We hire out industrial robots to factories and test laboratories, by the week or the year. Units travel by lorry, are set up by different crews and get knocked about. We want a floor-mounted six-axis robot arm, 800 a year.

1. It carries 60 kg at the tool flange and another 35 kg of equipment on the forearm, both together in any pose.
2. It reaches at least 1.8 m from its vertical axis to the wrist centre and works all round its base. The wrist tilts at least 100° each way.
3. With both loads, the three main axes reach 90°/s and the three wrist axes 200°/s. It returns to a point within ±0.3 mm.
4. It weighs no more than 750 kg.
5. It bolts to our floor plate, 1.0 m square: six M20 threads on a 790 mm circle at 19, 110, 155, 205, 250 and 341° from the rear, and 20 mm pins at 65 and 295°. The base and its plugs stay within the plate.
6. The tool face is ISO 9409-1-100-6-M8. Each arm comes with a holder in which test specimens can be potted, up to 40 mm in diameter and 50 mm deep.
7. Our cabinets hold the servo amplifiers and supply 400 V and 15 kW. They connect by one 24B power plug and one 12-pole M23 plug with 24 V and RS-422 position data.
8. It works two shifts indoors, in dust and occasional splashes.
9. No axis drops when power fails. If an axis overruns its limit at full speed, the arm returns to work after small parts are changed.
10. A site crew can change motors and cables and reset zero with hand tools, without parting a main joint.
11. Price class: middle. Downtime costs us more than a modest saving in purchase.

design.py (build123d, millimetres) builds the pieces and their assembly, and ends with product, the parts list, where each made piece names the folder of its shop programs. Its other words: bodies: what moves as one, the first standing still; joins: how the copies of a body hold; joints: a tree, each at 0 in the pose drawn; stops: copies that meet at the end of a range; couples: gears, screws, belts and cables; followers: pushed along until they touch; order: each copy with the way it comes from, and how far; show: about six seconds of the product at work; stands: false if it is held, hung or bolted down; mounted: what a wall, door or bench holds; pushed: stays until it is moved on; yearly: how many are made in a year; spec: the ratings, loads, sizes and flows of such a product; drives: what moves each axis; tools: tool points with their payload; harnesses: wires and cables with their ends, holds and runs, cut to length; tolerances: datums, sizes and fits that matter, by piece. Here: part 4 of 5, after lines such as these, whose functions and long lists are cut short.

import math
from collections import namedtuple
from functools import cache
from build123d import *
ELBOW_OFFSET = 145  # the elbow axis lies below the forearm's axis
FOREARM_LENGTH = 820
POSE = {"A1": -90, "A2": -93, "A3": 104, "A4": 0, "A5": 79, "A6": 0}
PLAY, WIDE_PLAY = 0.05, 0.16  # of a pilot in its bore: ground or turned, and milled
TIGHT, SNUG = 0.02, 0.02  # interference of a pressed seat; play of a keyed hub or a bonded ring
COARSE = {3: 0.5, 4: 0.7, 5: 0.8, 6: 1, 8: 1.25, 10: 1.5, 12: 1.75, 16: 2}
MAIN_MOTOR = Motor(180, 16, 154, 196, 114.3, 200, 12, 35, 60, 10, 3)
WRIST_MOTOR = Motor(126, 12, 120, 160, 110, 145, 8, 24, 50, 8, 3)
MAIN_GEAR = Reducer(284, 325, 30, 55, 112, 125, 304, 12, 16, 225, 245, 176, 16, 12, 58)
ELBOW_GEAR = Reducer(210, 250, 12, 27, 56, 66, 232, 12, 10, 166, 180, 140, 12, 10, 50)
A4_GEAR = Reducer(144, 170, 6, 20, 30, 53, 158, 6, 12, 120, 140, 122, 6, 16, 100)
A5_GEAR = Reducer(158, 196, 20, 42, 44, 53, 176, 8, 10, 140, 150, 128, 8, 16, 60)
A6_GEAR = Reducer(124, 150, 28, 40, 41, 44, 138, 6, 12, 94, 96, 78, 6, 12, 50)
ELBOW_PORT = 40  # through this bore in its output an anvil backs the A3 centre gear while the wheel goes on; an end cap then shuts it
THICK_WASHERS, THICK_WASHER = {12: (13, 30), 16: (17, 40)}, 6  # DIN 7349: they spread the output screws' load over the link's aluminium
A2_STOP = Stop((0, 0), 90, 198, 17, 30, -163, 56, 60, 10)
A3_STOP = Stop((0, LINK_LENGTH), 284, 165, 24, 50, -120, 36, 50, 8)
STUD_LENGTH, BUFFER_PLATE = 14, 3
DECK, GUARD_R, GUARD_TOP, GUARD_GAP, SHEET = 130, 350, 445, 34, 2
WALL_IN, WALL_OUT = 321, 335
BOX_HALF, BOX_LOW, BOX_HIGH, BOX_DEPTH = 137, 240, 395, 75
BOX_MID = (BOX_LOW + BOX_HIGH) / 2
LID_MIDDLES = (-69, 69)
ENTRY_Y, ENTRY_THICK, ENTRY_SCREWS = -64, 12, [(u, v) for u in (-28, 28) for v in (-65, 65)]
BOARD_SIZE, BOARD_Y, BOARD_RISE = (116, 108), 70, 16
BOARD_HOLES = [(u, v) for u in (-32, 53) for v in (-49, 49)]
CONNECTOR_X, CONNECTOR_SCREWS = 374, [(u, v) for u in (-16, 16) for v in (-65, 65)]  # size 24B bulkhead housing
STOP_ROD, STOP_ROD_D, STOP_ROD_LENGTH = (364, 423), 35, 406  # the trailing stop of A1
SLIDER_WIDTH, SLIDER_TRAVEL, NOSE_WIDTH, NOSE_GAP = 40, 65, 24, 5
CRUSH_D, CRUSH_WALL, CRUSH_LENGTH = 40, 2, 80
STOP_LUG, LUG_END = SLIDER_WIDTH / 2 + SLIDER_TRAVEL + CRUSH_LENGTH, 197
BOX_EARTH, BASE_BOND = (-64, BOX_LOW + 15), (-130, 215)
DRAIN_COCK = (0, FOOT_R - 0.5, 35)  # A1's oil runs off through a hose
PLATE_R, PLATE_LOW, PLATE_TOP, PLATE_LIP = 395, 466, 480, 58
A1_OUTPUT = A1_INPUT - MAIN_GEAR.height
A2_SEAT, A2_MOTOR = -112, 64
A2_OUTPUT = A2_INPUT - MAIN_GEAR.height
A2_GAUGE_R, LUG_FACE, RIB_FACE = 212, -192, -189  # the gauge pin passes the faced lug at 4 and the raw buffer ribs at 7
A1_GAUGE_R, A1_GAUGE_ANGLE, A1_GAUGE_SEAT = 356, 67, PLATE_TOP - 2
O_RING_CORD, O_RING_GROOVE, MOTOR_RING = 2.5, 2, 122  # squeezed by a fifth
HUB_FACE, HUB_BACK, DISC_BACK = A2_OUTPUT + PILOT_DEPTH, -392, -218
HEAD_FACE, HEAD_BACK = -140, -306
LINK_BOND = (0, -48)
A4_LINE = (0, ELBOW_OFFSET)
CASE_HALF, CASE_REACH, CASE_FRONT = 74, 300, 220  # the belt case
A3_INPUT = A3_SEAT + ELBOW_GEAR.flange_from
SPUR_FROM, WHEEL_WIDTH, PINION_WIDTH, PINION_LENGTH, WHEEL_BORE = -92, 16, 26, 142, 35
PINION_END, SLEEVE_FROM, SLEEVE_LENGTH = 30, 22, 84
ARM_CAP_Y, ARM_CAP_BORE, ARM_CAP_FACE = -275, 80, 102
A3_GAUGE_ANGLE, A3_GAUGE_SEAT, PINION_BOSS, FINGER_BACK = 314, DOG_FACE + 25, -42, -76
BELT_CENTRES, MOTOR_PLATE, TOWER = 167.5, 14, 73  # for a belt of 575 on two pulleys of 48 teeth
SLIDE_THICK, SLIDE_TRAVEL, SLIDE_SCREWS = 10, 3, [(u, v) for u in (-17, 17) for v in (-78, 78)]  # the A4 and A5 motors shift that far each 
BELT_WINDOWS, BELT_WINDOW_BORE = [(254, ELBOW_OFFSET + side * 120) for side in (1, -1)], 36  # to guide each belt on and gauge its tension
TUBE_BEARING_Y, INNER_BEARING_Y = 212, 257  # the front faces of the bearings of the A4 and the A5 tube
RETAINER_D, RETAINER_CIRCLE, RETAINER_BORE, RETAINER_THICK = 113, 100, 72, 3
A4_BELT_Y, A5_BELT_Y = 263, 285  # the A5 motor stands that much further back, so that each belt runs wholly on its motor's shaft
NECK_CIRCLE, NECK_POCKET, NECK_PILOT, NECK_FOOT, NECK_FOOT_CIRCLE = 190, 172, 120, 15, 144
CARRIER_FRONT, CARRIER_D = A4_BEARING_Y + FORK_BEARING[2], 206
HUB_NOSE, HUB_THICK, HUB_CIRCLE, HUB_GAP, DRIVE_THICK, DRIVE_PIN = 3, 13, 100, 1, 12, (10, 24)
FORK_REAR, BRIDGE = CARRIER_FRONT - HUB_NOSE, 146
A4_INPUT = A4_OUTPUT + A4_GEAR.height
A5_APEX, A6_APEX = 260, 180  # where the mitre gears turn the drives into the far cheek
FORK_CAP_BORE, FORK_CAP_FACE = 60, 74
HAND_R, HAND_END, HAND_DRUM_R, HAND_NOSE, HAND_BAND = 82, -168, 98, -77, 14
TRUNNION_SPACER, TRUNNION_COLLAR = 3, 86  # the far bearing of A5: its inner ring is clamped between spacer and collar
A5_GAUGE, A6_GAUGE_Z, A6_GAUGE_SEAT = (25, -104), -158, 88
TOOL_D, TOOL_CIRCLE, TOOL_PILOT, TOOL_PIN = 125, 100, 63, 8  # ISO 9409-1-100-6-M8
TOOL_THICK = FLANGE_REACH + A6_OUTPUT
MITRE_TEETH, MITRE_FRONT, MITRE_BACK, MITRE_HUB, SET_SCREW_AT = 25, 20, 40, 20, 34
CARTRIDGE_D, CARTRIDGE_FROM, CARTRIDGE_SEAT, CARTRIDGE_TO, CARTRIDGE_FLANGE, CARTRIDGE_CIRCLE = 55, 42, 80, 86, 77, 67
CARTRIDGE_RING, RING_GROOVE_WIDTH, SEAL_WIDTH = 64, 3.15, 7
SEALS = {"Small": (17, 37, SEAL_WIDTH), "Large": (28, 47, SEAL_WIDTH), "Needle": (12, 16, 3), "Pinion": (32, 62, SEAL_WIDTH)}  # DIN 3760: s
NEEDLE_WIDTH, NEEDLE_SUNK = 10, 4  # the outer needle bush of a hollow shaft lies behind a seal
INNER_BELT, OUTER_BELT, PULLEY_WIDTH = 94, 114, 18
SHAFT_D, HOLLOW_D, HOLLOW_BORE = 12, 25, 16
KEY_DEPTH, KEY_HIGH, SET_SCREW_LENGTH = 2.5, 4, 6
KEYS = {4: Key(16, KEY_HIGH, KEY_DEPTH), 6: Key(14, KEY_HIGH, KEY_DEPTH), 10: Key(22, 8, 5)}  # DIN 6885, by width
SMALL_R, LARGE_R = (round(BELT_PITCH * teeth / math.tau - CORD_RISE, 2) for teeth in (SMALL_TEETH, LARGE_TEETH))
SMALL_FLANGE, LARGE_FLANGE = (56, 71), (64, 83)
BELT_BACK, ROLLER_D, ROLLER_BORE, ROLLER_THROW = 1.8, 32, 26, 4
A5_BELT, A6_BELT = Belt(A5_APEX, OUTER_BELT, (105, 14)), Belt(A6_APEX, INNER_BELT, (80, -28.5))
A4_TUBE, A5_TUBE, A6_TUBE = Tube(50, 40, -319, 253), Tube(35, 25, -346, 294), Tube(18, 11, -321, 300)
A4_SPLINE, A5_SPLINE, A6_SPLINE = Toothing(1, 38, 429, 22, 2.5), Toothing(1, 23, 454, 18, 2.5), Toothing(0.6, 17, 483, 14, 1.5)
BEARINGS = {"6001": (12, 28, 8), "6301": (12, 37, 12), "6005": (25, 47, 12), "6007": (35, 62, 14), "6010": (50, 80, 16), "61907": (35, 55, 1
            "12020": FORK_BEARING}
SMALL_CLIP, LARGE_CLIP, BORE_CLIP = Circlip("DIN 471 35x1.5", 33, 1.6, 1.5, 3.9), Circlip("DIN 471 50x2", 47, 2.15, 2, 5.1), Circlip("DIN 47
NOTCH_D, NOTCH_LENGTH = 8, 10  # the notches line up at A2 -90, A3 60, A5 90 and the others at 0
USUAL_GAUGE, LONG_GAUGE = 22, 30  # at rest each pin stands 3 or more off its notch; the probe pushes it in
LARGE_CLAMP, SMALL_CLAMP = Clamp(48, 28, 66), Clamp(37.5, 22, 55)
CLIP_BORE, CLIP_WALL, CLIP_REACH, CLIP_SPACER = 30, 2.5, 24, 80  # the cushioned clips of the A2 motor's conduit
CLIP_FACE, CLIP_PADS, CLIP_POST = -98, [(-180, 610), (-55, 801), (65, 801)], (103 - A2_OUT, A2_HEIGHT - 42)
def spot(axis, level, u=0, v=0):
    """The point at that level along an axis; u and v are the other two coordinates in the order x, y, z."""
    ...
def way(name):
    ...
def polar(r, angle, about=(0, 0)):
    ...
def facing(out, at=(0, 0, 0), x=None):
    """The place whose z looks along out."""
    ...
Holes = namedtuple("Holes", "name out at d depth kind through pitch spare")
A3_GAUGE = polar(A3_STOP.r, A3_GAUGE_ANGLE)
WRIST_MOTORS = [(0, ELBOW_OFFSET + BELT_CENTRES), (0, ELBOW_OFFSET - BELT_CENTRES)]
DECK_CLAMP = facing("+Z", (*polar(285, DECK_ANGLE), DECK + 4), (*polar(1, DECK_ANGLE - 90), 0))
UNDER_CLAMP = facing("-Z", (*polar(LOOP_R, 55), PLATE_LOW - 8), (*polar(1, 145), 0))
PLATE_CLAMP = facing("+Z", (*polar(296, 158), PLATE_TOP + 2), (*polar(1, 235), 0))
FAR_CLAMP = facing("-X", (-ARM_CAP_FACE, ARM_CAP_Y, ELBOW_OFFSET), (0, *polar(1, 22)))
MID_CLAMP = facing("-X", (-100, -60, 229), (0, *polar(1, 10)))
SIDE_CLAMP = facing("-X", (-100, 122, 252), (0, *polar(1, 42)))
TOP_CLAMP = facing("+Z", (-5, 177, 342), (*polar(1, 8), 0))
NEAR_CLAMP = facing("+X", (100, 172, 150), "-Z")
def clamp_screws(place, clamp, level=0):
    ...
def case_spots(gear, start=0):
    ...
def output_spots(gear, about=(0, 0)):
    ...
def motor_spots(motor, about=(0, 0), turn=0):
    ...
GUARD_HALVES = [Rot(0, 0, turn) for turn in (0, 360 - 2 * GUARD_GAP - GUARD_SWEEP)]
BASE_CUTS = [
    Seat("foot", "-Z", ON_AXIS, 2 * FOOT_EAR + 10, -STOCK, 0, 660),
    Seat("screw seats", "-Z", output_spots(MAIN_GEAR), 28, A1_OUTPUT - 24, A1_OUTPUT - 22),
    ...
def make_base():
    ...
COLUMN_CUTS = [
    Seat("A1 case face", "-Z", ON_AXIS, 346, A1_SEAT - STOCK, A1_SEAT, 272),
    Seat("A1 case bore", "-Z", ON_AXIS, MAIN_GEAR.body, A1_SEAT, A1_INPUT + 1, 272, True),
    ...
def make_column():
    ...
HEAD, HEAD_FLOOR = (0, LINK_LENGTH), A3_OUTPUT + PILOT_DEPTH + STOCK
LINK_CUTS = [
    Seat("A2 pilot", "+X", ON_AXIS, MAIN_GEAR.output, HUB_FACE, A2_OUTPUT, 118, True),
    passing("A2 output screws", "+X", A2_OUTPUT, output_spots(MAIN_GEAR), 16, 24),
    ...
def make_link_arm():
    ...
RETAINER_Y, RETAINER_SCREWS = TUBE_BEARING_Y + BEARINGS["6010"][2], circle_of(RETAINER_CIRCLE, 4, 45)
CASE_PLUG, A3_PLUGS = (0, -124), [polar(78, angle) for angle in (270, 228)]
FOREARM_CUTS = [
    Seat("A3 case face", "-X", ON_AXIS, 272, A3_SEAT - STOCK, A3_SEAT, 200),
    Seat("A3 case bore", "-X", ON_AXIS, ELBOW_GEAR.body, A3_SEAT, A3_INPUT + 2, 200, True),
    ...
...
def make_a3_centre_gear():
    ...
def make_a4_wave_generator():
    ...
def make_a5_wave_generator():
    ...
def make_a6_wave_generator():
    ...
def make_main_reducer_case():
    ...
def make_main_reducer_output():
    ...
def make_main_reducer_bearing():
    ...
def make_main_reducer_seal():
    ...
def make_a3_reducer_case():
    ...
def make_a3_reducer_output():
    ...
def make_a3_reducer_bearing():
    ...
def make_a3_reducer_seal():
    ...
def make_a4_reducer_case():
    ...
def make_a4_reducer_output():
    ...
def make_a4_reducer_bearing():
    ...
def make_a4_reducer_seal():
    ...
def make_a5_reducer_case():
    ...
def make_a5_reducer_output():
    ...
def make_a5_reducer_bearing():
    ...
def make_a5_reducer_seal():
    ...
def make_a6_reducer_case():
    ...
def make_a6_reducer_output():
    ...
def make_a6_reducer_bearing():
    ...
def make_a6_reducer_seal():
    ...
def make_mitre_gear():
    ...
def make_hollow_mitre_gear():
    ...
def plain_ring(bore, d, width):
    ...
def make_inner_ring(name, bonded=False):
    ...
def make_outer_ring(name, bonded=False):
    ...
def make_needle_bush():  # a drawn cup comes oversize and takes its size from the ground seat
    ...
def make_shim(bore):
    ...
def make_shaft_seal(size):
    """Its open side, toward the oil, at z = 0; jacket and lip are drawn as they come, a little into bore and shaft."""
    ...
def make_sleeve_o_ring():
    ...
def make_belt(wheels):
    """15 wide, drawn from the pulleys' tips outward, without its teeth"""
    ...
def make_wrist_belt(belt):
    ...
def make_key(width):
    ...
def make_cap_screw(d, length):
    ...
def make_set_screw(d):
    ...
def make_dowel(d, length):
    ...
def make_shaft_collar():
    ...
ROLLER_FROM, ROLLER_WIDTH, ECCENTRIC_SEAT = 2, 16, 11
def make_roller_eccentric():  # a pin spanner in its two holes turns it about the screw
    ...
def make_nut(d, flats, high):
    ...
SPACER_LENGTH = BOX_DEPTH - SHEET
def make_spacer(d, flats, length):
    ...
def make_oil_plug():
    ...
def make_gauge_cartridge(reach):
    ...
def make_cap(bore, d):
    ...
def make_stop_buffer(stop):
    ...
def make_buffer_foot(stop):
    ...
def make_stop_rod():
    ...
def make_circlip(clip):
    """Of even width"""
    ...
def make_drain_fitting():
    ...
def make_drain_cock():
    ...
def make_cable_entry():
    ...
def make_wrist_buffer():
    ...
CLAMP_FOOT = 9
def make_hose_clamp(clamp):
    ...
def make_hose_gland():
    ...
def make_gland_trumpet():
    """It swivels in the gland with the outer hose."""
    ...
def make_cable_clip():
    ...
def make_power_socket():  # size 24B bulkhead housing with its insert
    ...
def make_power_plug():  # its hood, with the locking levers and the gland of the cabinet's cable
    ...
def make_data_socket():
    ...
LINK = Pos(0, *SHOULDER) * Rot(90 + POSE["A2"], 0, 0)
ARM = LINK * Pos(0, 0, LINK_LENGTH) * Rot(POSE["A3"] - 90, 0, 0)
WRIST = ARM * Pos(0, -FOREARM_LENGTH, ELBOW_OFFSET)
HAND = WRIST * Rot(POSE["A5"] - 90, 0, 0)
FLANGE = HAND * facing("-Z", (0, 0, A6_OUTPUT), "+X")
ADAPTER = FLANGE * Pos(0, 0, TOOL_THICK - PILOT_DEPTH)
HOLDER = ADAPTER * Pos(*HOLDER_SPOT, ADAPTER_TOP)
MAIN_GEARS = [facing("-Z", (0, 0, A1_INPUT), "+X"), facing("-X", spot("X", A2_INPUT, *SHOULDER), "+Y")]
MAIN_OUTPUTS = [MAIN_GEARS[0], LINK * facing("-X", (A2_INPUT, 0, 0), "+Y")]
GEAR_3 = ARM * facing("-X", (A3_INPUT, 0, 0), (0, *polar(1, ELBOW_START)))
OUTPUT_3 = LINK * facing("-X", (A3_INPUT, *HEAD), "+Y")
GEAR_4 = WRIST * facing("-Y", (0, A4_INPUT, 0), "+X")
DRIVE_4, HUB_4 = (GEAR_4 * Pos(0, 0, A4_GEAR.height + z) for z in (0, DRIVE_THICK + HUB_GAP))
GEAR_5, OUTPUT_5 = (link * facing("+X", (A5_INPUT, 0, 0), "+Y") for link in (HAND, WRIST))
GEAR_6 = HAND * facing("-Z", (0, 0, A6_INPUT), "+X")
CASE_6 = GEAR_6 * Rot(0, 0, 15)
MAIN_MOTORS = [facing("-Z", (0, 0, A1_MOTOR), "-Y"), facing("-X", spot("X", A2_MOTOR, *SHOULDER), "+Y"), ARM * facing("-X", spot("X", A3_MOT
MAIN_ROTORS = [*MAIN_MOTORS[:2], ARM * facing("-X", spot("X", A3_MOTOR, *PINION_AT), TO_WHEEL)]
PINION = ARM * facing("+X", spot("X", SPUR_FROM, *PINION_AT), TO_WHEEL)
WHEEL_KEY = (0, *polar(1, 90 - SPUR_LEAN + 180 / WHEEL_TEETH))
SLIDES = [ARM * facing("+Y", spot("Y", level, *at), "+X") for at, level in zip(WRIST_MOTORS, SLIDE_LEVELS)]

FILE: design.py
MOTOR_FACES = [spot("Y", level + SLIDE_THICK, *at) for at, level in zip(WRIST_MOTORS, SLIDE_LEVELS)] + [spot("Y", PLATE_BACK + TOWER, *A4_LINE)]
REAR_MOTORS = [ARM * facing("-Y", at, "-Z") for at in MOTOR_FACES]
REAR_ROTORS = [ARM * facing("-Y", at, "-X") for at in MOTOR_FACES]
MOTOR_PULLEYS = [ARM * facing("+Y", spot("Y", y - PULLEY_WIDTH / 2, *at), "-X") for y, at in zip((A4_BELT_Y, A5_BELT_Y), WRIST_MOTORS)]

# The wrist's shafts, each from the apex of its mitre gear
A5_IN, A6_IN = (WRIST * facing("+Y", (0, apex, 0), "-X") for apex in (A5_APEX, A6_APEX))
A5_ACROSS, A6_ACROSS = (WRIST * facing("-X", (0, apex, 0), "-Y") for apex in (A5_APEX, A6_APEX))
TRUNNION, A6_HOLLOW, A6_DOWN = WRIST * facing("-X", x="+Y"), HAND * facing("-X", x="-Z"), HAND * facing("-Z", x="+X")
SMALL_CARTRIDGES, LARGE_CARTRIDGES = [A5_ACROSS, A6_ACROSS, A6_DOWN], [A5_IN, A6_HOLLOW]
COVERS = [LINK * facing("-X", (HUB_BACK, 0, 0), "+Y"), LINK * facing("-X", (HEAD_BACK, *HEAD), "+Y")]
LARGE_CLAMPS, SMALL_CLAMPS = [DECK_CLAMP, UNDER_CLAMP, PLATE_CLAMP], [ARM * place for place in (FAR_CLAMP, MID_CLAMP, SIDE_CLAMP, TOP_CLAMP, NEAR_CLAMP)]
CLIPS = [facing("+Y", spot("Y", CLIP_FACE, *at), x) for at, x in zip(CLIP_PADS, ("+Z", "+X", "+X"))] + [facing("+X", spot("X", A2_MOTOR + CLIP_SPACER, *CLIP_POST), (0, *polar(1, 235)))]
BOARD = facing("+X", (WALL_OUT + BOARD_RISE, BOARD_Y, BOX_MID), "+Y")
POWER_SOCKET = facing("-Y", (CONNECTOR_X, -BOX_HALF, BOX_MID), "+X")
DATA_PLACE = facing("+Y", spot("Y", BOX_HALF, *DATA_SOCKET), "+X")
STOP_LINE = facing("-Y", spot("Y", 0, *STOP_ROD), "+X")
LIDS = [facing("+X", (LID_LEVEL, y, BOX_MID), (0, y, 0)) for y in LID_MIDDLES]
CABLE_ENTRY = facing("+X", (WALL_IN, ENTRY_Y, BOX_MID), "+Y")
BONDS = [facing("-X", spot("X", WALL_IN, *BASE_BOND), "-Y"), LINK * facing("-X", spot("X", A2_OUTPUT - 24, *LINK_BOND), "+Z")]
DRAIN_ENDS = [facing("-Z", (0, 0, A1_OUTPUT)), facing("+Y", DRAIN_COCK)]


def up(place, z):
    return place * Pos(0, 0, z)


def on_tubes(y):
    return ARM * facing("+Y", (0, y, ELBOW_OFFSET), "-X")


def pattern(place, spots, z, flipped=False):
    return [place * Pos(*s, z) * Rot(180 * flipped, 0, 0) for s in spots]


def mouths(cuts, name, rise=0, link=Location(), x=None):
    """Places over the holes of that name."""
    return [link * facing(f.out, at + way(f.out) * rise, x) for f in cuts if isinstance(f, Holes) and f.name == name for at in f.at]


def seated(place, cuts, key=0):
    """The place of a set screw whose point bears on the shaft, or on a key that stands so far out of it."""
    hole = cuts[-1]
    return mouths([hole], hole.name, key + SET_SCREW_LENGTH - hole.depth, place)[0]


def keys(place, shape):
    return [place * Pos(d / 2 - KEYS[width].depth, 0, z) for width, z, d in shape.keyways]


WRIST_PULLEYS = [up(A5_ACROSS, OUTER_BELT), up(A6_ACROSS, INNER_BELT), up(TRUNNION, OUTER_BELT)]
A2_BUFFERS, A3_BUFFERS = (mouths(LINK_CUTS, name, 0, LINK) for name in ("A2 buffers", "A3 buffers"))
WRIST_BUFFERS = mouths(FORK_CUTS, "A5 buffers", 0, WRIST)
AT_6301 = [up(c, z) for c in SMALL_CARTRIDGES for z in (CARTRIDGE_FROM, CARTRIDGE_TO - BEARINGS["6301"][2])]
AT_6005 = [up(c, z) for c in LARGE_CARTRIDGES for z in (CARTRIDGE_FROM, CARTRIDGE_TO - BEARINGS["6005"][2])]
AT_61907, AT_61816, AT_12020 = on_tubes(INNER_BEARING_Y), up(TRUNNION, TRUNNION_SPACER - HAND_NOSE), up(GEAR_4, A4_INPUT - CARRIER_FRONT)
SMALL_KEYS = [*keys(up(A5_ACROSS, MITRE_FRONT), LONG_SHAFT), *keys(up(A6_ACROSS, MITRE_FRONT), SHORT_SHAFT), *keys(up(A6_DOWN, MITRE_FRONT), SHORT_SHAFT),
              *keys(up(A6_IN, MITRE_FRONT), A6_INPUT_SHAFT), *keys(up(TRUNNION, -A5_ROD_FROM), A5_CROSS_SHAFT), *keys(on_tubes(COUPLING_Y), A6_COUPLING)]
LARGE_KEYS = [*keys(up(A5_IN, MITRE_FRONT), A5_INPUT_SHAFT), *keys(up(A6_HOLLOW, MITRE_FRONT), HOLLOW_SHAFT),
              *keys(on_tubes(A4_TUBE.front), A4_TUBE_SHAPE), *keys(on_tubes(A5_TUBE.front), A5_TUBE_SHAPE)]
COLLAR = up(TRUNNION, MITRE_FRONT - COLLAR_WIDTH - 0.5)  # keeps the cross shaft in its wave generator
ROLLERS = [WRIST * facing("-X", spot("X", level, *at), "+Y") for level, at in ROLLER_SEATS]
ROLLER_AXES = [place * Pos(ROLLER_THROW, 0, ROLLER_FROM) for place in ROLLERS]
A3_SLEEVE = up(PINION, SLEEVE_FROM - SPUR_FROM)
SET_SCREWS = [place * facing("+X", (d / 2 + KEY_HIGH - KEY_DEPTH + SET_SCREW_LENGTH, 0, SET_SCREW_AT)) for places, d in ((SMALL_CARTRIDGES, SHAFT_D), (LARGE_CARTRIDGES, HOLLOW_D), ([A6_IN], SHAFT_D)) for place in places]
SET_SCREWS += [seated(place, cuts, KEY_HIGH - KEY_DEPTH) for place, cuts in
               (*((p, WRIST_PULLEY_CUTS) for p in WRIST_PULLEYS), (up(A6_HOLLOW, INNER_BELT), HOLLOW_PULLEY_CUTS), (on_tubes(A5_PULLEY_Y), A5_PULLEY_CUTS))]
HUB_SCREWS = [seated(place, cuts) for place, cuts in
              (*((rotor, INPUT_GEAR_CUTS) for rotor in MAIN_ROTORS[:2]), (A3_SLEEVE, A3_COUPLING_CUTS), *((p, MOTOR_PULLEY_CUTS) for p in MOTOR_PULLEYS), (on_tubes(COUPLING_Y), A6_COUPLING_CUTS),
               (COLLAR, COLLAR_CUTS))]
NEEDLES = [up(place, MITRE_FRONT + z) for place, shape in ((A5_IN, A5_INPUT_SHAFT), (A6_HOLLOW, HOLLOW_SHAFT)) for z in (0, shape.inside[1][1])]
GAUGES = [LINK * facing("-X", (DISC_BACK, A2_GAUGE_R, 0)), ARM * facing("+X", (A3_GAUGE_SEAT, *A3_GAUGE)),
          *mouths(FORK_CUTS, "A5 gauge", 0, WRIST), *mouths(HAND_CUTS, "A6 gauge", 0, HAND, "+Y"), *mouths(RING_CUTS, "A4 gauge", 0, WRIST)]
NOTCHES = [*mouths(BASE_CUTS, "A1 notch", -NOTCH_LENGTH, x=(*polar(1, A1_GAUGE_ANGLE + POSE["A1"]), 0)), *mouths(COLUMN_CUTS, "A2 notch", -NOTCH_LENGTH, x="+Y"),
           *mouths(LINK_CUTS, "A3 notch", -NOTCH_LENGTH, LINK, (0, *polar(1, A3_STOP.middle))), *mouths(FORK_CUTS, "A4 notch", -NOTCH_LENGTH, WRIST, "+Y"),
           *mouths(HAND_CUTS, "A5 notch", -NOTCH_LENGTH, HAND, (0, *A5_GAUGE)), *mouths(TOOL_FLANGE_CUTS, "A6 notch", -NOTCH_LENGTH, FLANGE, "+Z")]
OIL_PLUGS = [*mouths(COLUMN_CUTS, "A1 oil plugs"), *mouths(COLUMN_CUTS, "A2 oil plugs"), *(ARM * facing("+X", (-60, *at)) for at in A3_PLUGS), ARM * facing("-Y", spot("Y", CASE_FRONT, *CASE_PLUG)),
             *mouths(FORK_CUTS, "oil plug", 0, WRIST), *mouths(HAND_CUTS, "oil plug", 0, HAND), up(MAIN_OUTPUTS[1], MAIN_GEAR.height)]

if __name__ == "__main__":
    def copies(piece, places):
        return [place * piece for place in places]

    screw = make_cap_screw
    assembly = Compound(children=[
        Location() * make_base(),  # Base-1
        *copies(make_cable_guard(), GUARD_HALVES),  # Cable guard
        *copies(screw(6, 12), mouths(BASE_CUTS, "guard screws", SHEET)),  # Guard screw

        Location() * make_connection_box(),  # Connection box-1
        facing("+X", (BOX_RIM - FRAME_THICK, 0, BOX_MID), "+Y") * make_box_frame(),  # Box frame-1
        *copies(make_lid_gasket(), [up(lid, -GASKET_SQUEEZED) for lid in LIDS]),  # Lid gasket
        CABLE_ENTRY * make_cable_entry(),  # Cable entry-1
        *copies(screw(5, 25), mouths(BASE_CUTS, "cable entry", ENTRY_THICK)),  # Entry screw
        *copies(make_spacer(5, 8, SPACER_LENGTH), mouths(BASE_CUTS, "box spacers", SHEET)),  # Lid spacer
        *copies(make_box_lid(), LIDS),  # Box lid
        *copies(plain_ring(*SEAL_WASHER), mouths(BASE_CUTS, "box spacers", BOX_DEPTH + SHEET)),  # Lid washer
        *copies(screw(5, 12), mouths(BASE_CUTS, "box spacers", BOX_DEPTH + SHEET + SEAL_WASHER[2])),  # Lid screw
        *copies(plain_ring(3, 4.2, BOARD_RISE), pattern(BOARD, BOARD_HOLES, -BOARD_RISE)),  # Board standoff
        BOARD * make_resolver_board(),  # Resolver board-1
        *copies(screw(3, 8), pattern(BOARD, BOARD_HOLES, 1.6)),  # Board screw
        POWER_SOCKET * make_power_socket(),  # Power socket-1
        POWER_SOCKET * make_power_plug(),  # Power plug-1
        *copies(screw(4, 12), pattern(POWER_SOCKET, CONNECTOR_SCREWS, 4)),  # Socket screw
        *copies(make_nut(4, 7, 3.2), pattern(POWER_SOCKET, CONNECTOR_SCREWS, -SHEET, True)),  # Socket nut
        DATA_PLACE * make_data_socket(),  # Data socket-1
        up(DATA_PLACE, -SHEET - 4) * make_nut(20, 24, 4),  # Data socket nut-1
        *copies(screw(8, 12), mouths(BASE_CUTS, "earth screw", 1.6)),  # Earth screw
        *copies(plain_ring(8.4, 16, 1.6), mouths(BASE_CUTS, "earth screw")),  # Earth washer
        *copies(screw(6, 16), mouths(BASE_CUTS, "box earth", SHEET + 1.6)),  # Box earth screw
        *copies(plain_ring(6.4, 12, 1.6), mouths(BASE_CUTS, "box earth", SHEET)),  # Box earth washer
        *copies(screw(6, 12), [up(b, 1.6) for b in BONDS]),  # Bonding screw
        *copies(plain_ring(6.4, 12, 1.6), BONDS),  # Bonding washer
        DRAIN_ENDS[0] * make_drain_fitting(),  # Drain fitting-1
        DRAIN_ENDS[1] * make_drain_cock(),  # Drain cock-1
        STOP_LINE * make_stop_rod(),  # Stop rod-1
        up(STOP_LINE, -SLIDER_WIDTH / 2) * make_stop_slider(),  # Stop slider-1
        *copies(make_crush_tube(), [up(STOP_LINE, z) for z in (-STOP_LUG, STOP_LUG - CRUSH_LENGTH)]),  # Crush tube

        Location() * make_column(),  # Column-1
        Pos(0, 0, PLATE_TOP) * make_slot_cover(),  # Slot cover-1
        *copies(screw(6, 12), mouths(COLUMN_CUTS, "slot cover", SHEET)),  # Slot screw
        *copies(screw(8, 12), mouths(COLUMN_CUTS, "pad screw")),  # Pad screw
        *copies(make_spacer(6, 10, CLIP_SPACER), mouths(COLUMN_CUTS, "clip spacer")),  # Clip spacer
        *copies(make_cable_clip(), CLIPS),  # Cable clip
        *copies(screw(6, 12), [up(c, CLIP_WALL) for c in CLIPS]),  # Clip screw
        *copies(make_main_reducer_case(), MAIN_GEARS),  # Main reducer case
        *copies(make_main_reducer_output(), MAIN_OUTPUTS),  # Main reducer output
        *copies(make_main_reducer_bearing(), [up(g, z) for g in MAIN_GEARS for z in race(MAIN_GEAR)[1]]),  # Main reducer bearing
        *copies(make_main_reducer_seal(), MAIN_GEARS),  # Main reducer seal
        MAIN_ROTORS[0] * make_a1_input_gear(),  # A1 input gear-1
        MAIN_ROTORS[1] * make_a2_input_gear(),  # A2 input gear-1
        *copies(screw(12, 45), [p for g in MAIN_GEARS for p in pattern(g, case_spots(MAIN_GEAR), MAIN_GEAR.flange_to)]),  # Main case screw
        *copies(screw(16, 50), [p for g, washer in zip(MAIN_OUTPUTS, (0, THICK_WASHER)) for p in pattern(g, output_spots(MAIN_GEAR), MAIN_GEAR.height + 22 + washer)]),  # Main output screw
        *copies(plain_ring(*THICK_WASHERS[16], THICK_WASHER), pattern(MAIN_OUTPUTS[1], output_spots(MAIN_GEAR), MAIN_GEAR.height + 22)),  # A2 output washer
        *copies(make_main_motor(), MAIN_MOTORS),  # Main motor
        *copies(make_main_stator(), MAIN_MOTORS),  # Main stator
        *copies(make_main_brake(), MAIN_MOTORS),  # Main brake
        *copies(make_main_resolver(), MAIN_MOTORS),  # Main resolver
        *copies(make_main_rotor(), MAIN_ROTORS),  # Main rotor
        *copies(screw(12, 30), [p for m in MAIN_MOTORS[:2] for p in pattern(m, motor_spots(MAIN_MOTOR), -MAIN_MOTOR.flange, True)]),  # Main motor screw

        LINK * make_link_arm(),  # Link arm-1
        COVERS[0] * make_hub_cover(),  # Hub cover-1
        COVERS[1] * make_head_cover(),  # Head cover-1
        *copies(screw(6, 12), mouths(LINK_CUTS, "hub cover screws", COVER_THICK, LINK) + mouths(LINK_CUTS, "head cover screws", COVER_THICK, LINK)),  # Link cover screw
        *copies(make_hose_gland(), [up(c, COVER_THICK) for c in COVERS]),  # Hose gland
        *copies(make_gland_trumpet(), [up(c, COVER_THICK) for c in COVERS]),  # Gland trumpet
        *copies(make_nut(50, 60, 6), [up(c, -6) for c in COVERS]),  # Gland nut
        *copies(make_stop_buffer(A2_STOP), A2_BUFFERS),  # Stop buffer
        *copies(make_buffer_foot(A2_STOP), A2_BUFFERS),  # Stop buffer foot
        *copies(make_stop_buffer(A3_STOP), A3_BUFFERS),  # Elbow buffer
        *copies(make_buffer_foot(A3_STOP), A3_BUFFERS),  # Elbow buffer foot

        ARM * make_forearm(),  # Forearm-1
        GEAR_3 * make_a3_reducer_case(),  # A3 reducer case-1
        OUTPUT_3 * make_a3_reducer_output(),  # A3 reducer output-1
        up(OUTPUT_3, ELBOW_GEAR.height) * make_cap(ELBOW_PORT, 48),  # A3 end cap-1
        *copies(make_a3_reducer_bearing(), [up(GEAR_3, z) for z in race(ELBOW_GEAR)[1]]),  # A3 reducer bearing
        GEAR_3 * make_a3_reducer_seal(),  # A3 reducer seal-1
        ARM * facing("-X", (A3_INPUT, 0, 0), WHEEL_KEY) * make_a3_centre_gear(),  # A3 centre gear-1
        *copies(screw(12, 40), pattern(GEAR_3, case_spots(ELBOW_GEAR), ELBOW_GEAR.flange_to)),  # A3 case screw
        *copies(screw(12, 45), pattern(OUTPUT_3, output_spots(ELBOW_GEAR), ELBOW_GEAR.height + 18 + THICK_WASHER)),  # A3 output screw
        *copies(plain_ring(*THICK_WASHERS[12], THICK_WASHER), pattern(OUTPUT_3, output_spots(ELBOW_GEAR), ELBOW_GEAR.height + 18)),  # A3 output washer
        ARM * facing("+X", (SPUR_FROM, 0, 0), WHEEL_KEY) * make_spur_wheel(),  # Spur wheel-1
        PINION * make_pinion_shaft(),  # Pinion shaft-1
        up(PINION, PINION_WIDTH) * make_inner_ring("6007"),  # Pinion bearing inner-1
        up(PINION, PINION_WIDTH) * make_outer_ring("6007", bonded=True),  # Pinion bearing outer-1
        up(PINION, PINION_WIDTH + BEARINGS["6007"][2] + 1) * make_shaft_seal("Pinion"),  # Pinion seal-1
        *copies(make_key(10), keys(PINION, PINION_SHAFT)),  # Pinion key
        A3_SLEEVE * make_a3_coupling(),  # A3 coupling-1
        *copies(screw(12, 35), mouths(FOREARM_CUTS, "A3 motor screws", MAIN_MOTOR.flange, ARM)),  # A3 motor screw
        ARM * facing("+X", (ARM_CAP_FACE, ARM_CAP_Y, ELBOW_OFFSET)) * make_cap(ARM_CAP_BORE, 94),  # Forearm cap-1
        *copies(make_cap(BELT_WINDOW_BORE, 42), [ARM * facing("-X", spot("X", 1 - CASE_HALF, *at)) for at in BELT_WINDOWS]),  # Window cap

        ARM * make_motor_plate(),  # Motor plate-1
        *copies(screw(6, 25), mouths(MOTOR_PLATE_CUTS, "plate screws", 0, ARM)),  # Plate screw
        *copies(make_wrist_motor(), REAR_MOTORS),  # Wrist motor
        *copies(make_wrist_stator(), REAR_MOTORS),  # Wrist stator
        *copies(make_wrist_brake(), REAR_MOTORS),  # Wrist brake
        *copies(make_wrist_resolver(), REAR_MOTORS),  # Wrist resolver
        *copies(make_wrist_rotor(), REAR_ROTORS),  # Wrist rotor
        *copies(screw(8, 25), pattern(REAR_MOTORS[2], motor_spots(WRIST_MOTOR), -WRIST_MOTOR.flange, True)),  # Wrist motor screw
        *copies(make_motor_slide(), SLIDES),  # Motor slide
        *copies(screw(8, 20), [p for s in SLIDES for p in mouths(SLIDE_CUTS, "motor screws", WRIST_MOTOR.flange, s)]),  # Slide motor screw
        *copies(plain_ring(8.4, 16, 1.6), mouths(MOTOR_PLATE_CUTS, "slide screws", SLIDE_THICK, ARM)),  # Slide washer
        *copies(screw(8, 25), mouths(MOTOR_PLATE_CUTS, "slide screws", SLIDE_THICK + 1.6, ARM)),  # Slide screw
        *copies(make_motor_pulley(), MOTOR_PULLEYS),  # Motor pulley
        *copies(make_belt([(0, 0, LARGE_R), (BELT_CENTRES, 0, LARGE_R)]), [ARM * facing("+Y", (0, y, ELBOW_OFFSET), x) for y, x in ((A4_BELT_Y, "+Z"), (A5_BELT_Y, "-Z"))]),  # Rear belt
        on_tubes(A4_PULLEY_Y) * make_a4_pulley(),  # A4 pulley-1
        on_tubes(A5_PULLEY_Y) * make_a5_pulley(),  # A5 pulley-1
        *copies(plain_ring(*LARGE_FLANGE, 1), [on_tubes(y - PULLEY_WIDTH / 2 + z) for y in (A4_BELT_Y, A5_BELT_Y) for z in (0, PULLEY_WIDTH - 1)]),  # Large pulley flange
        on_tubes(COUPLING_Y) * make_a6_coupling(),  # A6 coupling-1
        on_tubes(A4_TUBE.front) * make_a4_tube(),  # A4 tube-1
        on_tubes(A5_TUBE.front) * make_a5_tube(),  # A5 tube-1
        on_tubes(A6_TUBE.front) * make_a6_tube(),  # A6 tube-1
        on_tubes(A4_SPLINE.mouth - FOREARM_LENGTH) * make_a4_spline_sleeve(),  # A4 spline sleeve-1
        on_tubes(A5_SPLINE.mouth - FOREARM_LENGTH) * make_a5_spline_sleeve(),  # A5 spline sleeve-1
        on_tubes(A6_SPLINE.mouth - FOREARM_LENGTH) * make_a6_spline_sleeve(),  # A6 spline sleeve-1
        on_tubes(TUBE_BEARING_Y) * make_inner_ring("6010", bonded=True),  # A4 tube bearing inner-1
        on_tubes(TUBE_BEARING_Y) * make_outer_ring("6010", bonded=True),  # A4 tube bearing outer-1
        AT_61907 * make_inner_ring("61907", bonded=True),  # A5 tube bearing inner-1
        AT_61907 * make_outer_ring("61907"),  # A5 tube bearing outer-1
        on_tubes(RETAINER_Y) * make_bearing_retainer(),  # Bearing retainer-1
        *copies(screw(5, 12), mouths(FOREARM_CUTS, "retainer screws", RETAINER_THICK, ARM)),  # Retainer screw
        on_tubes(TUBE_BEARING_Y - LARGE_CLIP.thick) * make_circlip(LARGE_CLIP),  # Large circlip-1
        on_tubes(INNER_BEARING_BACK) * make_circlip(BORE_CLIP),  # Bore circlip-1
        *copies(make_circlip(SMALL_CLIP), [up(AT_61907, -SMALL_CLIP.thick), on_tubes(INNER_BEARING_BACK), up(STOP_LINE, -LUG_END - SMALL_CLIP.thick), up(STOP_LINE, LUG_END)]),  # Small circlip

        WRIST * make_wrist_neck(),  # Wrist neck-1
        *copies(screw(8, 30), [p * Rot(180, 0, 0) for p in mouths(NECK_CUTS, "neck screws", -NECK_FOOT, WRIST)]),  # Neck screw
        WRIST * make_wrist_ring(),  # Wrist ring-1
        *copies(screw(8, 45), mouths(RING_CUTS, "wrist screws", 0, WRIST)),  # Wrist screw
        AT_12020 * make_inner_ring("12020"),  # Fork bearing inner-1
        AT_12020 * make_outer_ring("12020"),  # Fork bearing outer-1
        WRIST * make_a4_carrier(),  # A4 carrier-1
        *copies(screw(5, 16), mouths(CARRIER_CUTS, "carrier screws", 0, WRIST)),  # Carrier screw
        HUB_4 * make_a4_hub(),  # A4 hub-1
        *copies(screw(8, 25), mouths(A4_HUB_CUTS, "hub screws", 0, HUB_4)),  # A4 hub screw
        DRIVE_4 * make_a4_drive_flange(),  # A4 drive flange-1
        *copies(make_dowel(*DRIVE_PIN), pattern(DRIVE_4, DRIVE_PINS, 0)),  # Drive pin
        GEAR_4 * make_a4_reducer_case(),  # A4 reducer case-1
        GEAR_4 * make_a4_reducer_output(),  # A4 reducer output-1
        *copies(make_a4_reducer_bearing(), [up(GEAR_4, z) for z in race(A4_GEAR)[1]]),  # A4 reducer bearing
        GEAR_4 * make_a4_reducer_seal(),  # A4 reducer seal-1
        GEAR_4 * Rot(0, 0, 180) * make_a4_wave_generator(),  # A4 wave generator-1
        *copies(screw(6, 25), pattern(GEAR_4, case_spots(A4_GEAR), A4_GEAR.flange_from, True)),  # A4 case screw
        *copies(screw(6, 16), mouths(DRIVE_FLANGE_CUTS, "A4 output screws", 0, DRIVE_4)),  # A4 output screw

        WRIST * make_fork(),  # Fork-1
        *copies(make_small_sleeve(), [up(c, CARTRIDGE_FROM) for c in SMALL_CARTRIDGES]),  # Small sleeve
        up(A5_IN, CARTRIDGE_FROM) * make_large_sleeve(),  # Large sleeve-1
        up(A6_HOLLOW, CARTRIDGE_FROM) * make_trunnion(),  # Trunnion-1
        *copies(screw(5, 16), [p for c in SMALL_CARTRIDGES + LARGE_CARTRIDGES for p in mouths(TRUNNION_CUTS if c is A6_HOLLOW else SLEEVE_CUTS, "flange screws", 0, up(c, CARTRIDGE_FROM))]),  # Sleeve screw
        *copies(make_sleeve_o_ring(), [up(c, CARTRIDGE_RING) for c in SMALL_CARTRIDGES[:2] + LARGE_CARTRIDGES]),  # Sleeve O ring
        *copies(make_shaft_seal("Small"), [up(c, CARTRIDGE_TO) for c in SMALL_CARTRIDGES[:2]]),  # Small seal
        *copies(make_shaft_seal("Large"), [up(c, CARTRIDGE_TO) for c in LARGE_CARTRIDGES]),  # Large seal
        *copies(make_inner_ring("6301"), AT_6301),  # Small bearing inner
        *copies(make_outer_ring("6301"), AT_6301),  # Small bearing outer
        up(A6_IN, CARTRIDGE_FROM) * make_inner_ring("6001", bonded=True),  # A6 shaft bearing inner-1
        up(A6_IN, CARTRIDGE_FROM) * make_outer_ring("6001", bonded=True),  # A6 shaft bearing outer-1
        *copies(make_inner_ring("6005"), AT_6005),  # Thin bearing inner
        *copies(make_outer_ring("6005"), AT_6005),  # Thin bearing outer
        up(A5_ACROSS, MITRE_FRONT) * make_long_shaft(),  # Long shaft-1
        *copies(make_short_shaft(), [up(c, MITRE_FRONT) for c in (A6_ACROSS, A6_DOWN)]),  # Short shaft
        up(A5_IN, MITRE_FRONT) * make_a5_input_shaft(),  # A5 input shaft-1
        up(A6_IN, MITRE_FRONT) * make_a6_input_shaft(),  # A6 input shaft-1
        up(A6_HOLLOW, MITRE_FRONT) * make_hollow_shaft(),  # Hollow shaft-1
        up(TRUNNION, -A5_ROD_FROM) * make_a5_cross_shaft(),  # A5 cross shaft-1
        *copies(make_mitre_gear(), [*SMALL_CARTRIDGES, A6_IN]),  # Mitre gear
        *copies(make_hollow_mitre_gear(), [A5_IN, A6_HOLLOW]),  # Hollow mitre gear
        *copies(make_set_screw(4), SET_SCREWS),  # Set screw
        *copies(make_set_screw(6), HUB_SCREWS),  # Hub screw
        COLLAR * make_shaft_collar(),  # Shaft collar-1
        *copies(make_shim(SHAFT_D), [up(c, MITRE_BACK) for c in (*SMALL_CARTRIDGES, A6_IN)]),  # Small shim
        *copies(make_shim(HOLLOW_D), [up(c, MITRE_BACK) for c in LARGE_CARTRIDGES]),  # Large shim
        *copies(make_key(4), SMALL_KEYS),  # Small key
        *copies(make_key(6), LARGE_KEYS),  # Large key
        *copies(make_needle_bush(), NEEDLES),  # Needle bush
        *copies(make_shaft_seal("Needle"), [up(n, NEEDLE_WIDTH + 0.3) for n in NEEDLES[1::2]]),  # Needle seal
        *copies(make_wrist_pulley(), WRIST_PULLEYS),  # Wrist pulley
        up(A6_HOLLOW, INNER_BELT) * make_hollow_pulley(),  # Hollow pulley-1
        *copies(plain_ring(*SMALL_FLANGE, 1), [up(TRUNNION, belt + z) for belt in (OUTER_BELT, INNER_BELT) for z in (0, PULLEY_WIDTH - 1)]),  # Pulley flange
        up(TRUNNION, OUTER_BELT + PULLEY_WIDTH / 2) * make_wrist_belt(A5_BELT),  # A5 wrist belt-1
        up(TRUNNION, INNER_BELT + PULLEY_WIDTH / 2) * make_wrist_belt(A6_BELT),  # A6 wrist belt-1
        *copies(make_roller_eccentric(), ROLLERS),  # Roller eccentric
        *copies(plain_ring(ROLLER_BORE + PLAY, ROLLER_D, ROLLER_WIDTH), ROLLER_AXES),  # Tension roller
        up(ROLLERS[0], ECCENTRIC_SEAT) * screw(8, 25),  # A5 roller screw-1
        up(ROLLERS[1], ECCENTRIC_SEAT) * screw(8, 25),  # A6 roller screw-1
        WRIST * make_belt_cover(),  # Belt cover-1
        *copies(screw(5, 16), mouths(BELT_COVER_CUTS, "cover screws", 0, WRIST)),  # Belt cover screw

        *copies(make_cap(FORK_CAP_BORE, 72), [WRIST * facing("+X", (FORK_CAP_FACE, A5_APEX, 0)), WRIST * facing("-Y", (0, BRIDGE, 0))]),  # Fork cap
        *copies(make_wrist_buffer(), WRIST_BUFFERS),  # Wrist buffer
        WRIST * facing("+X", (CHEEK_CAP_FROM, 0, 0), "+Y") * make_cheek_cap(),  # Cheek cap-1
        *copies(screw(8, 60), mouths(FORK_CUTS, "A5 output screws", CAP_FLANGE, WRIST)),  # A5 output screw

        HAND * make_tilting_housing(),  # Tilting housing-1
        up(TRUNNION, -HAND_NOSE) * make_trunnion_spacer(),  # Trunnion spacer-1
        AT_61816 * make_inner_ring("61816"),  # Trunnion bearing inner-1
        AT_61816 * make_outer_ring("61816", bonded=True),  # Trunnion bearing outer-1
        GEAR_5 * make_a5_reducer_case(),  # A5 reducer case-1
        OUTPUT_5 * make_a5_reducer_output(),  # A5 reducer output-1
        *copies(make_a5_reducer_bearing(), [up(GEAR_5, z) for z in race(A5_GEAR)[1]]),  # A5 reducer bearing
        GEAR_5 * make_a5_reducer_seal(),  # A5 reducer seal-1
        OUTPUT_5 * make_a5_wave_generator(),  # A5 wave generator-1
        *copies(screw(8, 30), pattern(GEAR_5, case_spots(A5_GEAR), A5_GEAR.flange_to - A5_SUNK)),  # A5 case screw
        CASE_6 * make_a6_reducer_case(),  # A6 reducer case-1
        GEAR_6 * make_a6_reducer_output(),  # A6 reducer output-1
        *copies(make_a6_reducer_bearing(), [up(GEAR_6, z) for z in race(A6_GEAR)[1]]),  # A6 reducer bearing
        GEAR_6 * make_a6_reducer_seal(),  # A6 reducer seal-1
        GEAR_6 * make_a6_wave_generator(),  # A6 wave generator-1
        *copies(screw(6, 25), pattern(CASE_6, case_spots(A6_GEAR), A6_GEAR.flange_to)),  # A6 case screw

        FLANGE * make_tool_flange(),  # Tool flange-1
        *copies(screw(6, 25), mouths(TOOL_FLANGE_CUTS, "A6 output screws", 0, FLANGE)),  # A6 output screw
        *copies(plain_ring(0, TOOL_PIN + TIGHT / 2, 16), [FLANGE * Pos(-TOOL_CIRCLE / 2, 0, TOOL_THICK - 8), HOLDER * Pos(HOLDER_PIN, 0, -8)]),  # Tool pin
        ADAPTER * make_tool_adapter(),  # Tool adapter-1
        *copies(screw(8, 40), mouths(TOOL_ADAPTER_CUTS, "tool screws", 0, ADAPTER)),  # Adapter screw
        *copies(screw(8, 12), mouths(TOOL_ADAPTER_CUTS, "rim screw", 0, ADAPTER)),  # Adapter rim screw
        HOLDER * make_specimen_holder(),  # Specimen holder-1
        up(HOLDER, SPECIMEN_HOLDER.inside[0][1]) * screw(12, 45),  # Holder screw-1

        *copies(make_o_ring(MAIN_GEAR), [up(g, o_ring_level(MAIN_GEAR)) for g in MAIN_GEARS]),  # Main O ring
        *copies(make_motor_o_ring(), [up(m, O_RING_GROOVE / 2) for m in MAIN_MOTORS[:2]]),  # Motor O ring
        up(GEAR_3, o_ring_level(ELBOW_GEAR)) * make_o_ring(ELBOW_GEAR),  # A3 O ring-1
        up(GEAR_5, o_ring_level(A5_GEAR)) * make_o_ring(A5_GEAR),  # A5 O ring-1
        up(GEAR_6, o_ring_level(A6_GEAR)) * make_o_ring(A6_GEAR),  # A6 O ring-1
        *copies(make_gauge_cartridge(USUAL_GAUGE), GAUGES),  # Gauge cartridge
        *copies(make_gauge_cartridge(LONG_GAUGE), mouths(COLUMN_CUTS, "A1 gauge")),  # Long gauge cartridge
        *copies(make_notch_pin(), NOTCHES),  # Notch pin
        *copies(make_oil_plug(), OIL_PLUGS),  # Oil plug
        *copies(make_hose_clamp(LARGE_CLAMP), LARGE_CLAMPS),  # Large hose clamp
        *copies(make_hose_clamp(SMALL_CLAMP), SMALL_CLAMPS),  # Small hose clamp
        *copies(screw(6, 20), [p for places, c in ((LARGE_CLAMPS, LARGE_CLAMP), (SMALL_CLAMPS, SMALL_CLAMP)) for place in places for p in clamp_screws(place, c, CLAMP_FOOT)]),  # Clamp screw
    ])


# ---------------------------------------------------------------- the parts list

YELLOW, BLACK = "#d8d21e paint", "#17171a paint"
IRON, ALLOY, SHAFT_STEEL, GEAR_STEEL = "ductile iron", "aluminium A356", "alloy steel 42CrMo4", "case-hardening steel 16MnCr5"  # A356 is sent out for T6 before machining; that step is not listed


def made(material, finish, *names):
    return {name: {"folder": name.lower().replace(" ", "_"), "material": material, "finish": finish} for name in names}


def bought(what, finish, grams, material="steel", threads=()):
    return {"bought": what, "finish": finish, "material": material, "grams": grams, **({"threads": list(threads)} if threads else {})}


def thread(male, d, pitch, start, end, at=(0, 0)):
    return {"male": male, "d": d, "pitch": pitch, "from": [*at, start], "to": [*at, end]}


def hub_thread(bore):
    return {"male": False, "d": 4, "pitch": COARSE[4], "from": [MITRE_HUB, 0, SET_SCREW_AT], "to": [hub_keyway(bore), 0, SET_SCREW_AT]}


def side_thread(cuts):
    hole = cuts[-1]
    return {"male": False, "d": hole.d, "pitch": hole.pitch, "from": list(hole.at[0]), "to": list(hole.at[0] - way(hole.out) * hole.depth)}


def motor_parts(name, what, grams):
    return {f"{name} {part}": bought(what, finish, g) for (part, finish), g in
            zip((("motor", BLACK), ("stator", "copper"), ("brake", "blackened steel"), ("resolver", "aluminium"), ("rotor", "steel")), grams)}


def reducer_parts(name, g, what, grams, inputs, finish="steel"):
    tap = output_threads(g)
    threads = [thread(False, tap.d, tap.pitch, g.height, g.height - tap.depth, s) for s in output_spots(g)]
    threads += [thread(False, 10, 1, g.height, g.height - 10)] * (g is MAIN_GEAR)  # the oil port
    return {f"{name} reducer case": bought(what, finish, grams[0]), f"{name} reducer output": bought(what, "blackened steel", grams[1], threads=threads),
            f"{name} reducer bearing": bought(what, "chrome", grams[2]), f"{name} reducer seal": bought(what, "black rubber", grams[3], "rubber FKM"),
            **({} if g is A4_GEAR else {f"{name} O ring": {"bought": f"ORING {g.body - 2 * O_RING_GROOVE}x{O_RING_CORD}"}}),
            **{part: bought(what, "steel", weight, threads=[side_thread(INPUT_GEAR_CUTS)] * (g is MAIN_GEAR)) for part, weight in inputs.items()}}


def bearing_parts(name, what, grams):
    return {f"{name} {ring}": bought(what, "steel", grams / 2) for ring in ("inner", "outer")}


def screws(finish, **sizes):
    return {name.replace("_", " ") + " screw": {"bought": "ISO4762 " + size, "finish": finish} for name, size in sizes.items()}


PIECES = {
    **made(IRON, YELLOW, "Base"),
    **made(IRON + " EN-GJS-600-3", YELLOW, "Column"),
    **made(ALLOY, YELLOW, "Link arm", "Forearm", "Motor plate", "Wrist neck", "Wrist ring", "Fork", "Belt cover", "Tilting housing"),
    **made(ALLOY, "aluminium", "A4 carrier"),
    **made("steel DC01", BLACK, "Cable guard", "Connection box", "Box frame", "Box lid"),
    **made("mild steel S235", "zinc steel", "Motor slide", "Bearing retainer"),
    **made("steel DC01", YELLOW, "Slot cover"),
    **made("aluminium 5052-H32", YELLOW, "Hub cover", "Head cover"),
    **made("FR4", "green plastic", "Resolver board"),
    **made("foam", "black rubber", "Lid gasket"),
    **made(GEAR_STEEL, "steel", "Pinion shaft", "Spur wheel"),
    **made(SHAFT_STEEL, "steel", "Short shaft", "Long shaft", "Hollow shaft", "A5 input shaft", "A3 coupling", "A6 coupling", "Notch pin", "Stop slider",
           "A4 spline sleeve", "A5 spline sleeve", "A6 spline sleeve"),
    **made(SHAFT_STEEL, "blackened steel", "Tool flange"),
    **made("hardened shaft steel", "steel", "A5 cross shaft"),
    **made("bearing steel 100Cr6", "steel", "A6 input shaft"),
    **made("structural steel S355", "steel", "A4 tube", "A5 tube", "A6 tube"),
    **made("steel C45", "steel", "Small sleeve", "Large sleeve", "Trunnion", "Trunnion spacer", "A4 hub", "A4 drive flange"),
    **made("aluminium 7075-T6", "grey anodised", "A4 pulley", "A5 pulley"),
    **made("aluminium 6063-T6", "aluminium", "Crush tube"),
    **made("aluminium 6061-T6", YELLOW, "Cheek cap"),
    **made("aluminium 6061-T6", "black anodised", "Tool adapter", "Specimen holder"),
    **motor_parts("Main", "AC servo motor 400 V 4 kW 22 Nm 12 A, up to 4500 rpm, frame 180, with shaft seal, 24 V brake 44 Nm and resolver", (4200, 7000, 2300, 300, 4200)),
    **motor_parts("Wrist", "AC servo motor 400 V 1.2 kW 5.7 Nm 4 A, up to 4500 rpm, frame 126, with 24 V brake 8.5 Nm and resolver", (2000, 2800, 1200, 200, 1500)),
    **reducer_parts("Main", MAIN_GEAR, "cycloidal reducer size 500, 192.75:1, 4900 Nm, with angular-contact main bearings for a moment of 11000 Nm", (18500, 33500, 1800, 150), {"A1 input gear": 1200, "A2 input gear": 2100}),
    **reducer_parts("A3", ELBOW_GEAR, "cycloidal reducer size 120, 36.75:1, 1176 Nm, with angular-contact main bearings", (7000, 10500, 400, 60), {"A3 centre gear": 1000}, YELLOW),
    **reducer_parts("A4", A4_GEAR, "hollow strain wave reducer size 40, 100:1, 345 Nm, peak 738 Nm, sealed and oil-filled, with output bearings", (1600, 2600, 150, 20), {"A4 wave generator": 800}),
    **reducer_parts("A5", A5_GEAR, "strain wave reducer size 40, 100:1, 345 Nm, peak 738 Nm, with output bearings", (3000, 3000, 85, 20), {"A5 wave generator": 600}, YELLOW),
    **reducer_parts("A6", A6_GEAR, "strain wave reducer size 32, 80:1, 153 Nm, peak 395 Nm, with output bearings", (1500, 1700, 120, 15), {"A6 wave generator": 400}),
    **bearing_parts("Small bearing", "ball bearing 6301 C3 12x37x12", 60),
    **bearing_parts("A6 shaft bearing", "ball bearing 6001 12x28x8", 24),
    **bearing_parts("Thin bearing", "ball bearing 6005 C3 25x47x12", 80),
    **bearing_parts("Pinion bearing", "ball bearing 6007 35x62x14", 150),
    **bearing_parts("A4 tube bearing", "ball bearing 6010-2RS 50x80x16", 260),
    **bearing_parts("A5 tube bearing", "ball bearing 61907-2RS C3 35x55x10", 80),
    **bearing_parts("Trunnion bearing", "ball bearing 61816-2RS 80x100x10", 150),
    **bearing_parts("Fork bearing", "sealed crossed-roller bearing 12020, 120x170x20, C 35 kN, C0 58 kN", 1500),
    "Drive pin": {"bought": "ISO2338 {}x{}".format(*DRIVE_PIN)},
    "Motor O ring": {"bought": f"ORING {MOTOR_RING}x{O_RING_CORD}"},
    "Sleeve O ring": {"bought": f"ORING {CARTRIDGE_D - 2 * O_RING_GROOVE}x{O_RING_CORD}"},
    **{f"{size} seal": bought("radial shaft seal {}x{}x{} FKM".format(*SEALS[size]), "black rubber", grams, "rubber FKM") for size, grams in zip(SEALS, (7, 10, 0.5, 16))},
    "Needle bush": bought("drawn cup needle bearing HK1210", "steel", 5),
    "Mitre gear": bought("hardened and ground mitre gear, module 2, 25 teeth, bore 12 with keyway and M4 tapped hub", "steel", 200, threads=[hub_thread(SHAFT_D)]),
    "Hollow mitre gear": bought("hardened and ground mitre gear, module 2, 25 teeth, bore 25 with keyway and M4 tapped hub", "steel", 140, threads=[hub_thread(HOLLOW_D)]),
    "Set screw": {"bought": "ISO4026 M4x6", "finish": "blackened steel"},
    "Hub screw": {"bought": "ISO4026 M6x6", "finish": "blackened steel"},
    "Shaft collar": bought("set collar DIN 705 A 12", "steel", 24, threads=[side_thread(COLLAR_CUTS)]),
    **{name: bought("eccentric tension roller 32x16 on needles, sealed", "steel", grams) for name, grams in (("Roller eccentric", 66), ("Tension roller", 34))},
    "Small shim": bought("shim ring 12 x 2", "steel", 1),
    "Large shim": bought("shim ring 25 x 2", "steel", 2),
    "Small key": bought("parallel key DIN 6885 A 4x4x16", "steel", 2),
    "Large key": bought("parallel key DIN 6885-3 A 6x4x14", "steel", 2),
    "Pinion key": bought("parallel key DIN 6885 A 10x8x22", "steel", 12),
    "Wrist pulley": bought("steel timing pulley HTD 40-5M-15, C45, bore 12 with keyway and M4 tapped hole", "blackened steel", 370, "steel", [side_thread(WRIST_PULLEY_CUTS)]),
    "Hollow pulley": bought("steel timing pulley HTD 40-5M-15, C45, bore 25 with keyway and M4 tapped hole", "blackened steel", 320, "steel", [side_thread(HOLLOW_PULLEY_CUTS)]),
    "Motor pulley": bought("steel timing pulley HTD 48-5M-15, C45, bore 24 with keyway and M6 tapped hub", "blackened steel", 635, "steel", [side_thread(MOTOR_PULLEY_CUTS)]),
    "Pulley flange": bought("timing pulley flange 71x56x1", "zinc steel", 12),
    "Large pulley flange": bought("timing pulley flange 83x64x1", "zinc steel", 17),
    **{name: bought(f"high-power toothed belt HTD {length}-5M-15", "black rubber", grams, "rubber CR") for name, length, grams in (("Rear belt", 575, 35), ("A5 wrist belt", 730, 45), ("A6 wrist belt", 565, 35))},
    "Forearm cap": bought("rubber sealing cap for an 80 bore", "black rubber", 26, "rubber NBR"),
    "Window cap": bought("rubber sealing cap for a 36 bore", "black rubber", 6, "rubber NBR"),
    "A3 end cap": bought("oil-tight end cap with a steel core, for a 40 bore", "black rubber", 11, "rubber NBR"),
    "Fork cap": bought("oil-tight end cap with a steel core, for a 60 bore", "black rubber", 24, "rubber NBR"),
    **{name + part: bought(f"polyurethane crash buffer {stop.d}x{stop.length} on a steel foot with M{stop.stud} stud", *more)
       for name, stop, grams in (("Stop buffer", A2_STOP, (150, 58)), ("Elbow buffer", A3_STOP, (52, 24)))
       for part, more in (("", ("black rubber", grams[0], "TPU")), (" foot", ("zinc steel", grams[1], "steel", [thread(True, stop.stud, COARSE[stop.stud], 0, -STUD_LENGTH)])))},
    "Wrist buffer": bought("stop buffer 24x9 with M6 stud", "black rubber", 12, threads=[thread(True, 6, 1, 0, -10)]),
    "Oil plug": bought("magnetic screw plug DIN 908 M10x1 with captive seal", "steel", 8, threads=[thread(True, 10, 1, 0, -8)]),
    "Drain fitting": bought("straight hose fitting M10x1 with captive seal, for a hose of 10", "nickel", 22, "brass", [thread(True, 10, 1, 0, -8)]),
    "Drain cock": bought("bulkhead oil drain valve M16x1.5 with cap, for a hose of 10", "nickel", 90, "brass", [thread(True, 16, 1.5, 0, -13)]),
    "Cable entry": bought("split EMC cable entry frame IP65 for 12 cables, with conductive grommets that grip the screens", "nickel", 170, "PA6"),
    **{name + " cartridge": bought(f"gauge cartridge M10x1 with sprung pin and cap, reach {reach}, stroke 6", "steel", 35, threads=[thread(True, 10, 1, 0, -12)])
       for name, reach in (("Gauge", USUAL_GAUGE), ("Long gauge", LONG_GAUGE))},
    "Large hose clamp": bought("hinged conduit holder NW 36", "black plastic", 35, "PA6"),
    "Small hose clamp": bought("hinged conduit holder NW 28", "black plastic", 28, "PA6"),
    **{name: bought("divisible swivel conduit gland M50x1.5, NW 28, with bend trumpet", "black plastic", grams, "PA6", threads)
       for name, grams, threads in (("Hose gland", 50, [thread(True, 50, 1.5, 0, -12)]), ("Gland trumpet", 45, []))},
    "Cable clip": bought(f"rubber-lined pipe clip DIN 3016, {CLIP_BORE} x 15", "zinc steel", 20),
    "Clip spacer": bought(f"hexagon spacer M6x{CLIP_SPACER}, male and female", "zinc steel", 53, threads=[thread(True, 6, 1, 0, -10), thread(False, 6, 1, CLIP_SPACER, CLIP_SPACER - 12)]),
    "Gland nut": bought("lock nut M50x1.5", "black plastic", 10, "PA6", [thread(False, 50, 1.5, 6, 0)]),
    "Lid washer": bought("self-centring bonded sealing washer M5, steel and NBR", "zinc steel", 0.5),
    "Lid spacer": bought("hexagon spacer M5x73, male and female", "zinc steel", 30, threads=[thread(True, 5, 0.8, 0, -10), thread(False, 5, 0.8, SPACER_LENGTH, SPACER_LENGTH - 12)]),
    "Board standoff": {"bought": f"STANDOFF M3x{BOARD_RISE}"},  # self-clinching; its head is not drawn
    "Power socket": bought("heavy-duty connector size 24B, modular: 9 poles of 40 A and 27 of 16 A, 500 V", "#8b9399 paint", 350, "aluminium"),
    "Power plug": bought("heavy-duty connector size 24B, modular: 9 poles of 40 A and 27 of 16 A, 500 V", "#8b9399 paint", 450, "aluminium"),
    "Data socket": bought("M23 panel socket, 12 poles", "nickel", 50, "brass", [thread(True, 20, 1.5, 0, -10)]),
    "Data socket nut": bought("lock nut M20x1.5", "nickel", 6, "brass", [thread(False, 20, 1.5, 4, 0)]),
    "Socket nut": {"bought": "ISO4032 M4"},
    "Slide washer": {"bought": "ISO7089 M8"},
    "A2 output washer": bought("hardened washer DIN 7349 17x40x6, 300 HV", "blackened steel", 48),
    "A3 output washer": bought("hardened washer DIN 7349 13x30x6, 300 HV", "blackened steel", 27),
    "Earth washer": bought("toothed contact washer M8", "zinc steel", 2),  # its teeth bite through the paint
    **{name: bought("toothed contact washer M6", "zinc steel", 1) for name in ("Box earth washer", "Bonding washer")},
    "Stop rod": bought(f"hardened and ground shaft {STOP_ROD_D}x{STOP_ROD_LENGTH}, Cf53, with two circlip grooves", "steel", 3060),
    **{name + " circlip": {**bought("circlip " + clip.name, "blackened steel", grams, "spring steel"), "flexible": True} for name, clip, grams in (("Small", SMALL_CLIP, 4), ("Large", LARGE_CLIP, 10), ("Bore", BORE_CLIP, 8))},
    "Tool pin": {"bought": "ISO2338 8x16"},
    # Screws of reducers and motors are class 12.9 and torqued, those whose heads bear on aluminium as class 8.8; they and all set screws get threadlocker.
    **screws("zinc steel", Box_earth="M6x16", Bonding="M6x12", Entry="M5x25", Guard="M6x12", Lid="M5x12", Retainer="M5x12", Clip="M6x12", Board="M3x8", Socket="M4x12", Earth="M8x12", Clamp="M6x20"),
    **screws("blackened steel", Main_case="M12x45", Main_output="M16x50", Main_motor="M12x30", Slide="M8x25", Slide_motor="M8x20", A3_output="M12x45", A3_motor="M12x35", Wrist_motor="M8x25",
             Neck="M8x30", A4_case="M6x25", A4_output="M6x16", A4_hub="M8x25", Carrier="M5x16", Sleeve="M5x16", A6_case="M6x25", A6_output="M6x25", Adapter="M8x40", Adapter_rim="M8x12", Pad="M8x12", Holder="M12x45", A5_roller="M8x25", A6_roller="M8x25"),
    **screws(YELLOW, Slot="M6x12", Link_cover="M6x12", A3_case="M12x40", Plate="M6x25", Wrist="M8x45", Belt_cover="M5x16", A5_output="M8x60", A5_case="M8x30"),
}


# ---------------------------------------------------------------- bodies, joins and order

def each(name, first, last=None):
    """Copies first to last; with one number, so many from the first."""
    return [f"{name}-{n}" for n in (range(first, last + 1) if last else range(1, first + 1))]


def ones(*names):
    return [name + "-1" for name in names]


def motor_of(size, n):
    return [f"{size} {part}-{n}" for part in ("motor", "stator", "brake", "resolver")]


def case_of(name, n=1):
    return [f"{name} reducer case-{n}", f"{name} reducer seal-{n}", *each(f"{name} reducer bearing", 2 * n - 1, 2 * n)]


def rings(name, n=1):
    return [f"{name} outer-{n}", f"{name} inner-{n}"]


Cartridge = namedtuple("Cartridge", "place sleeve shaft gear shim bearings keys screws set_screw seal ring")
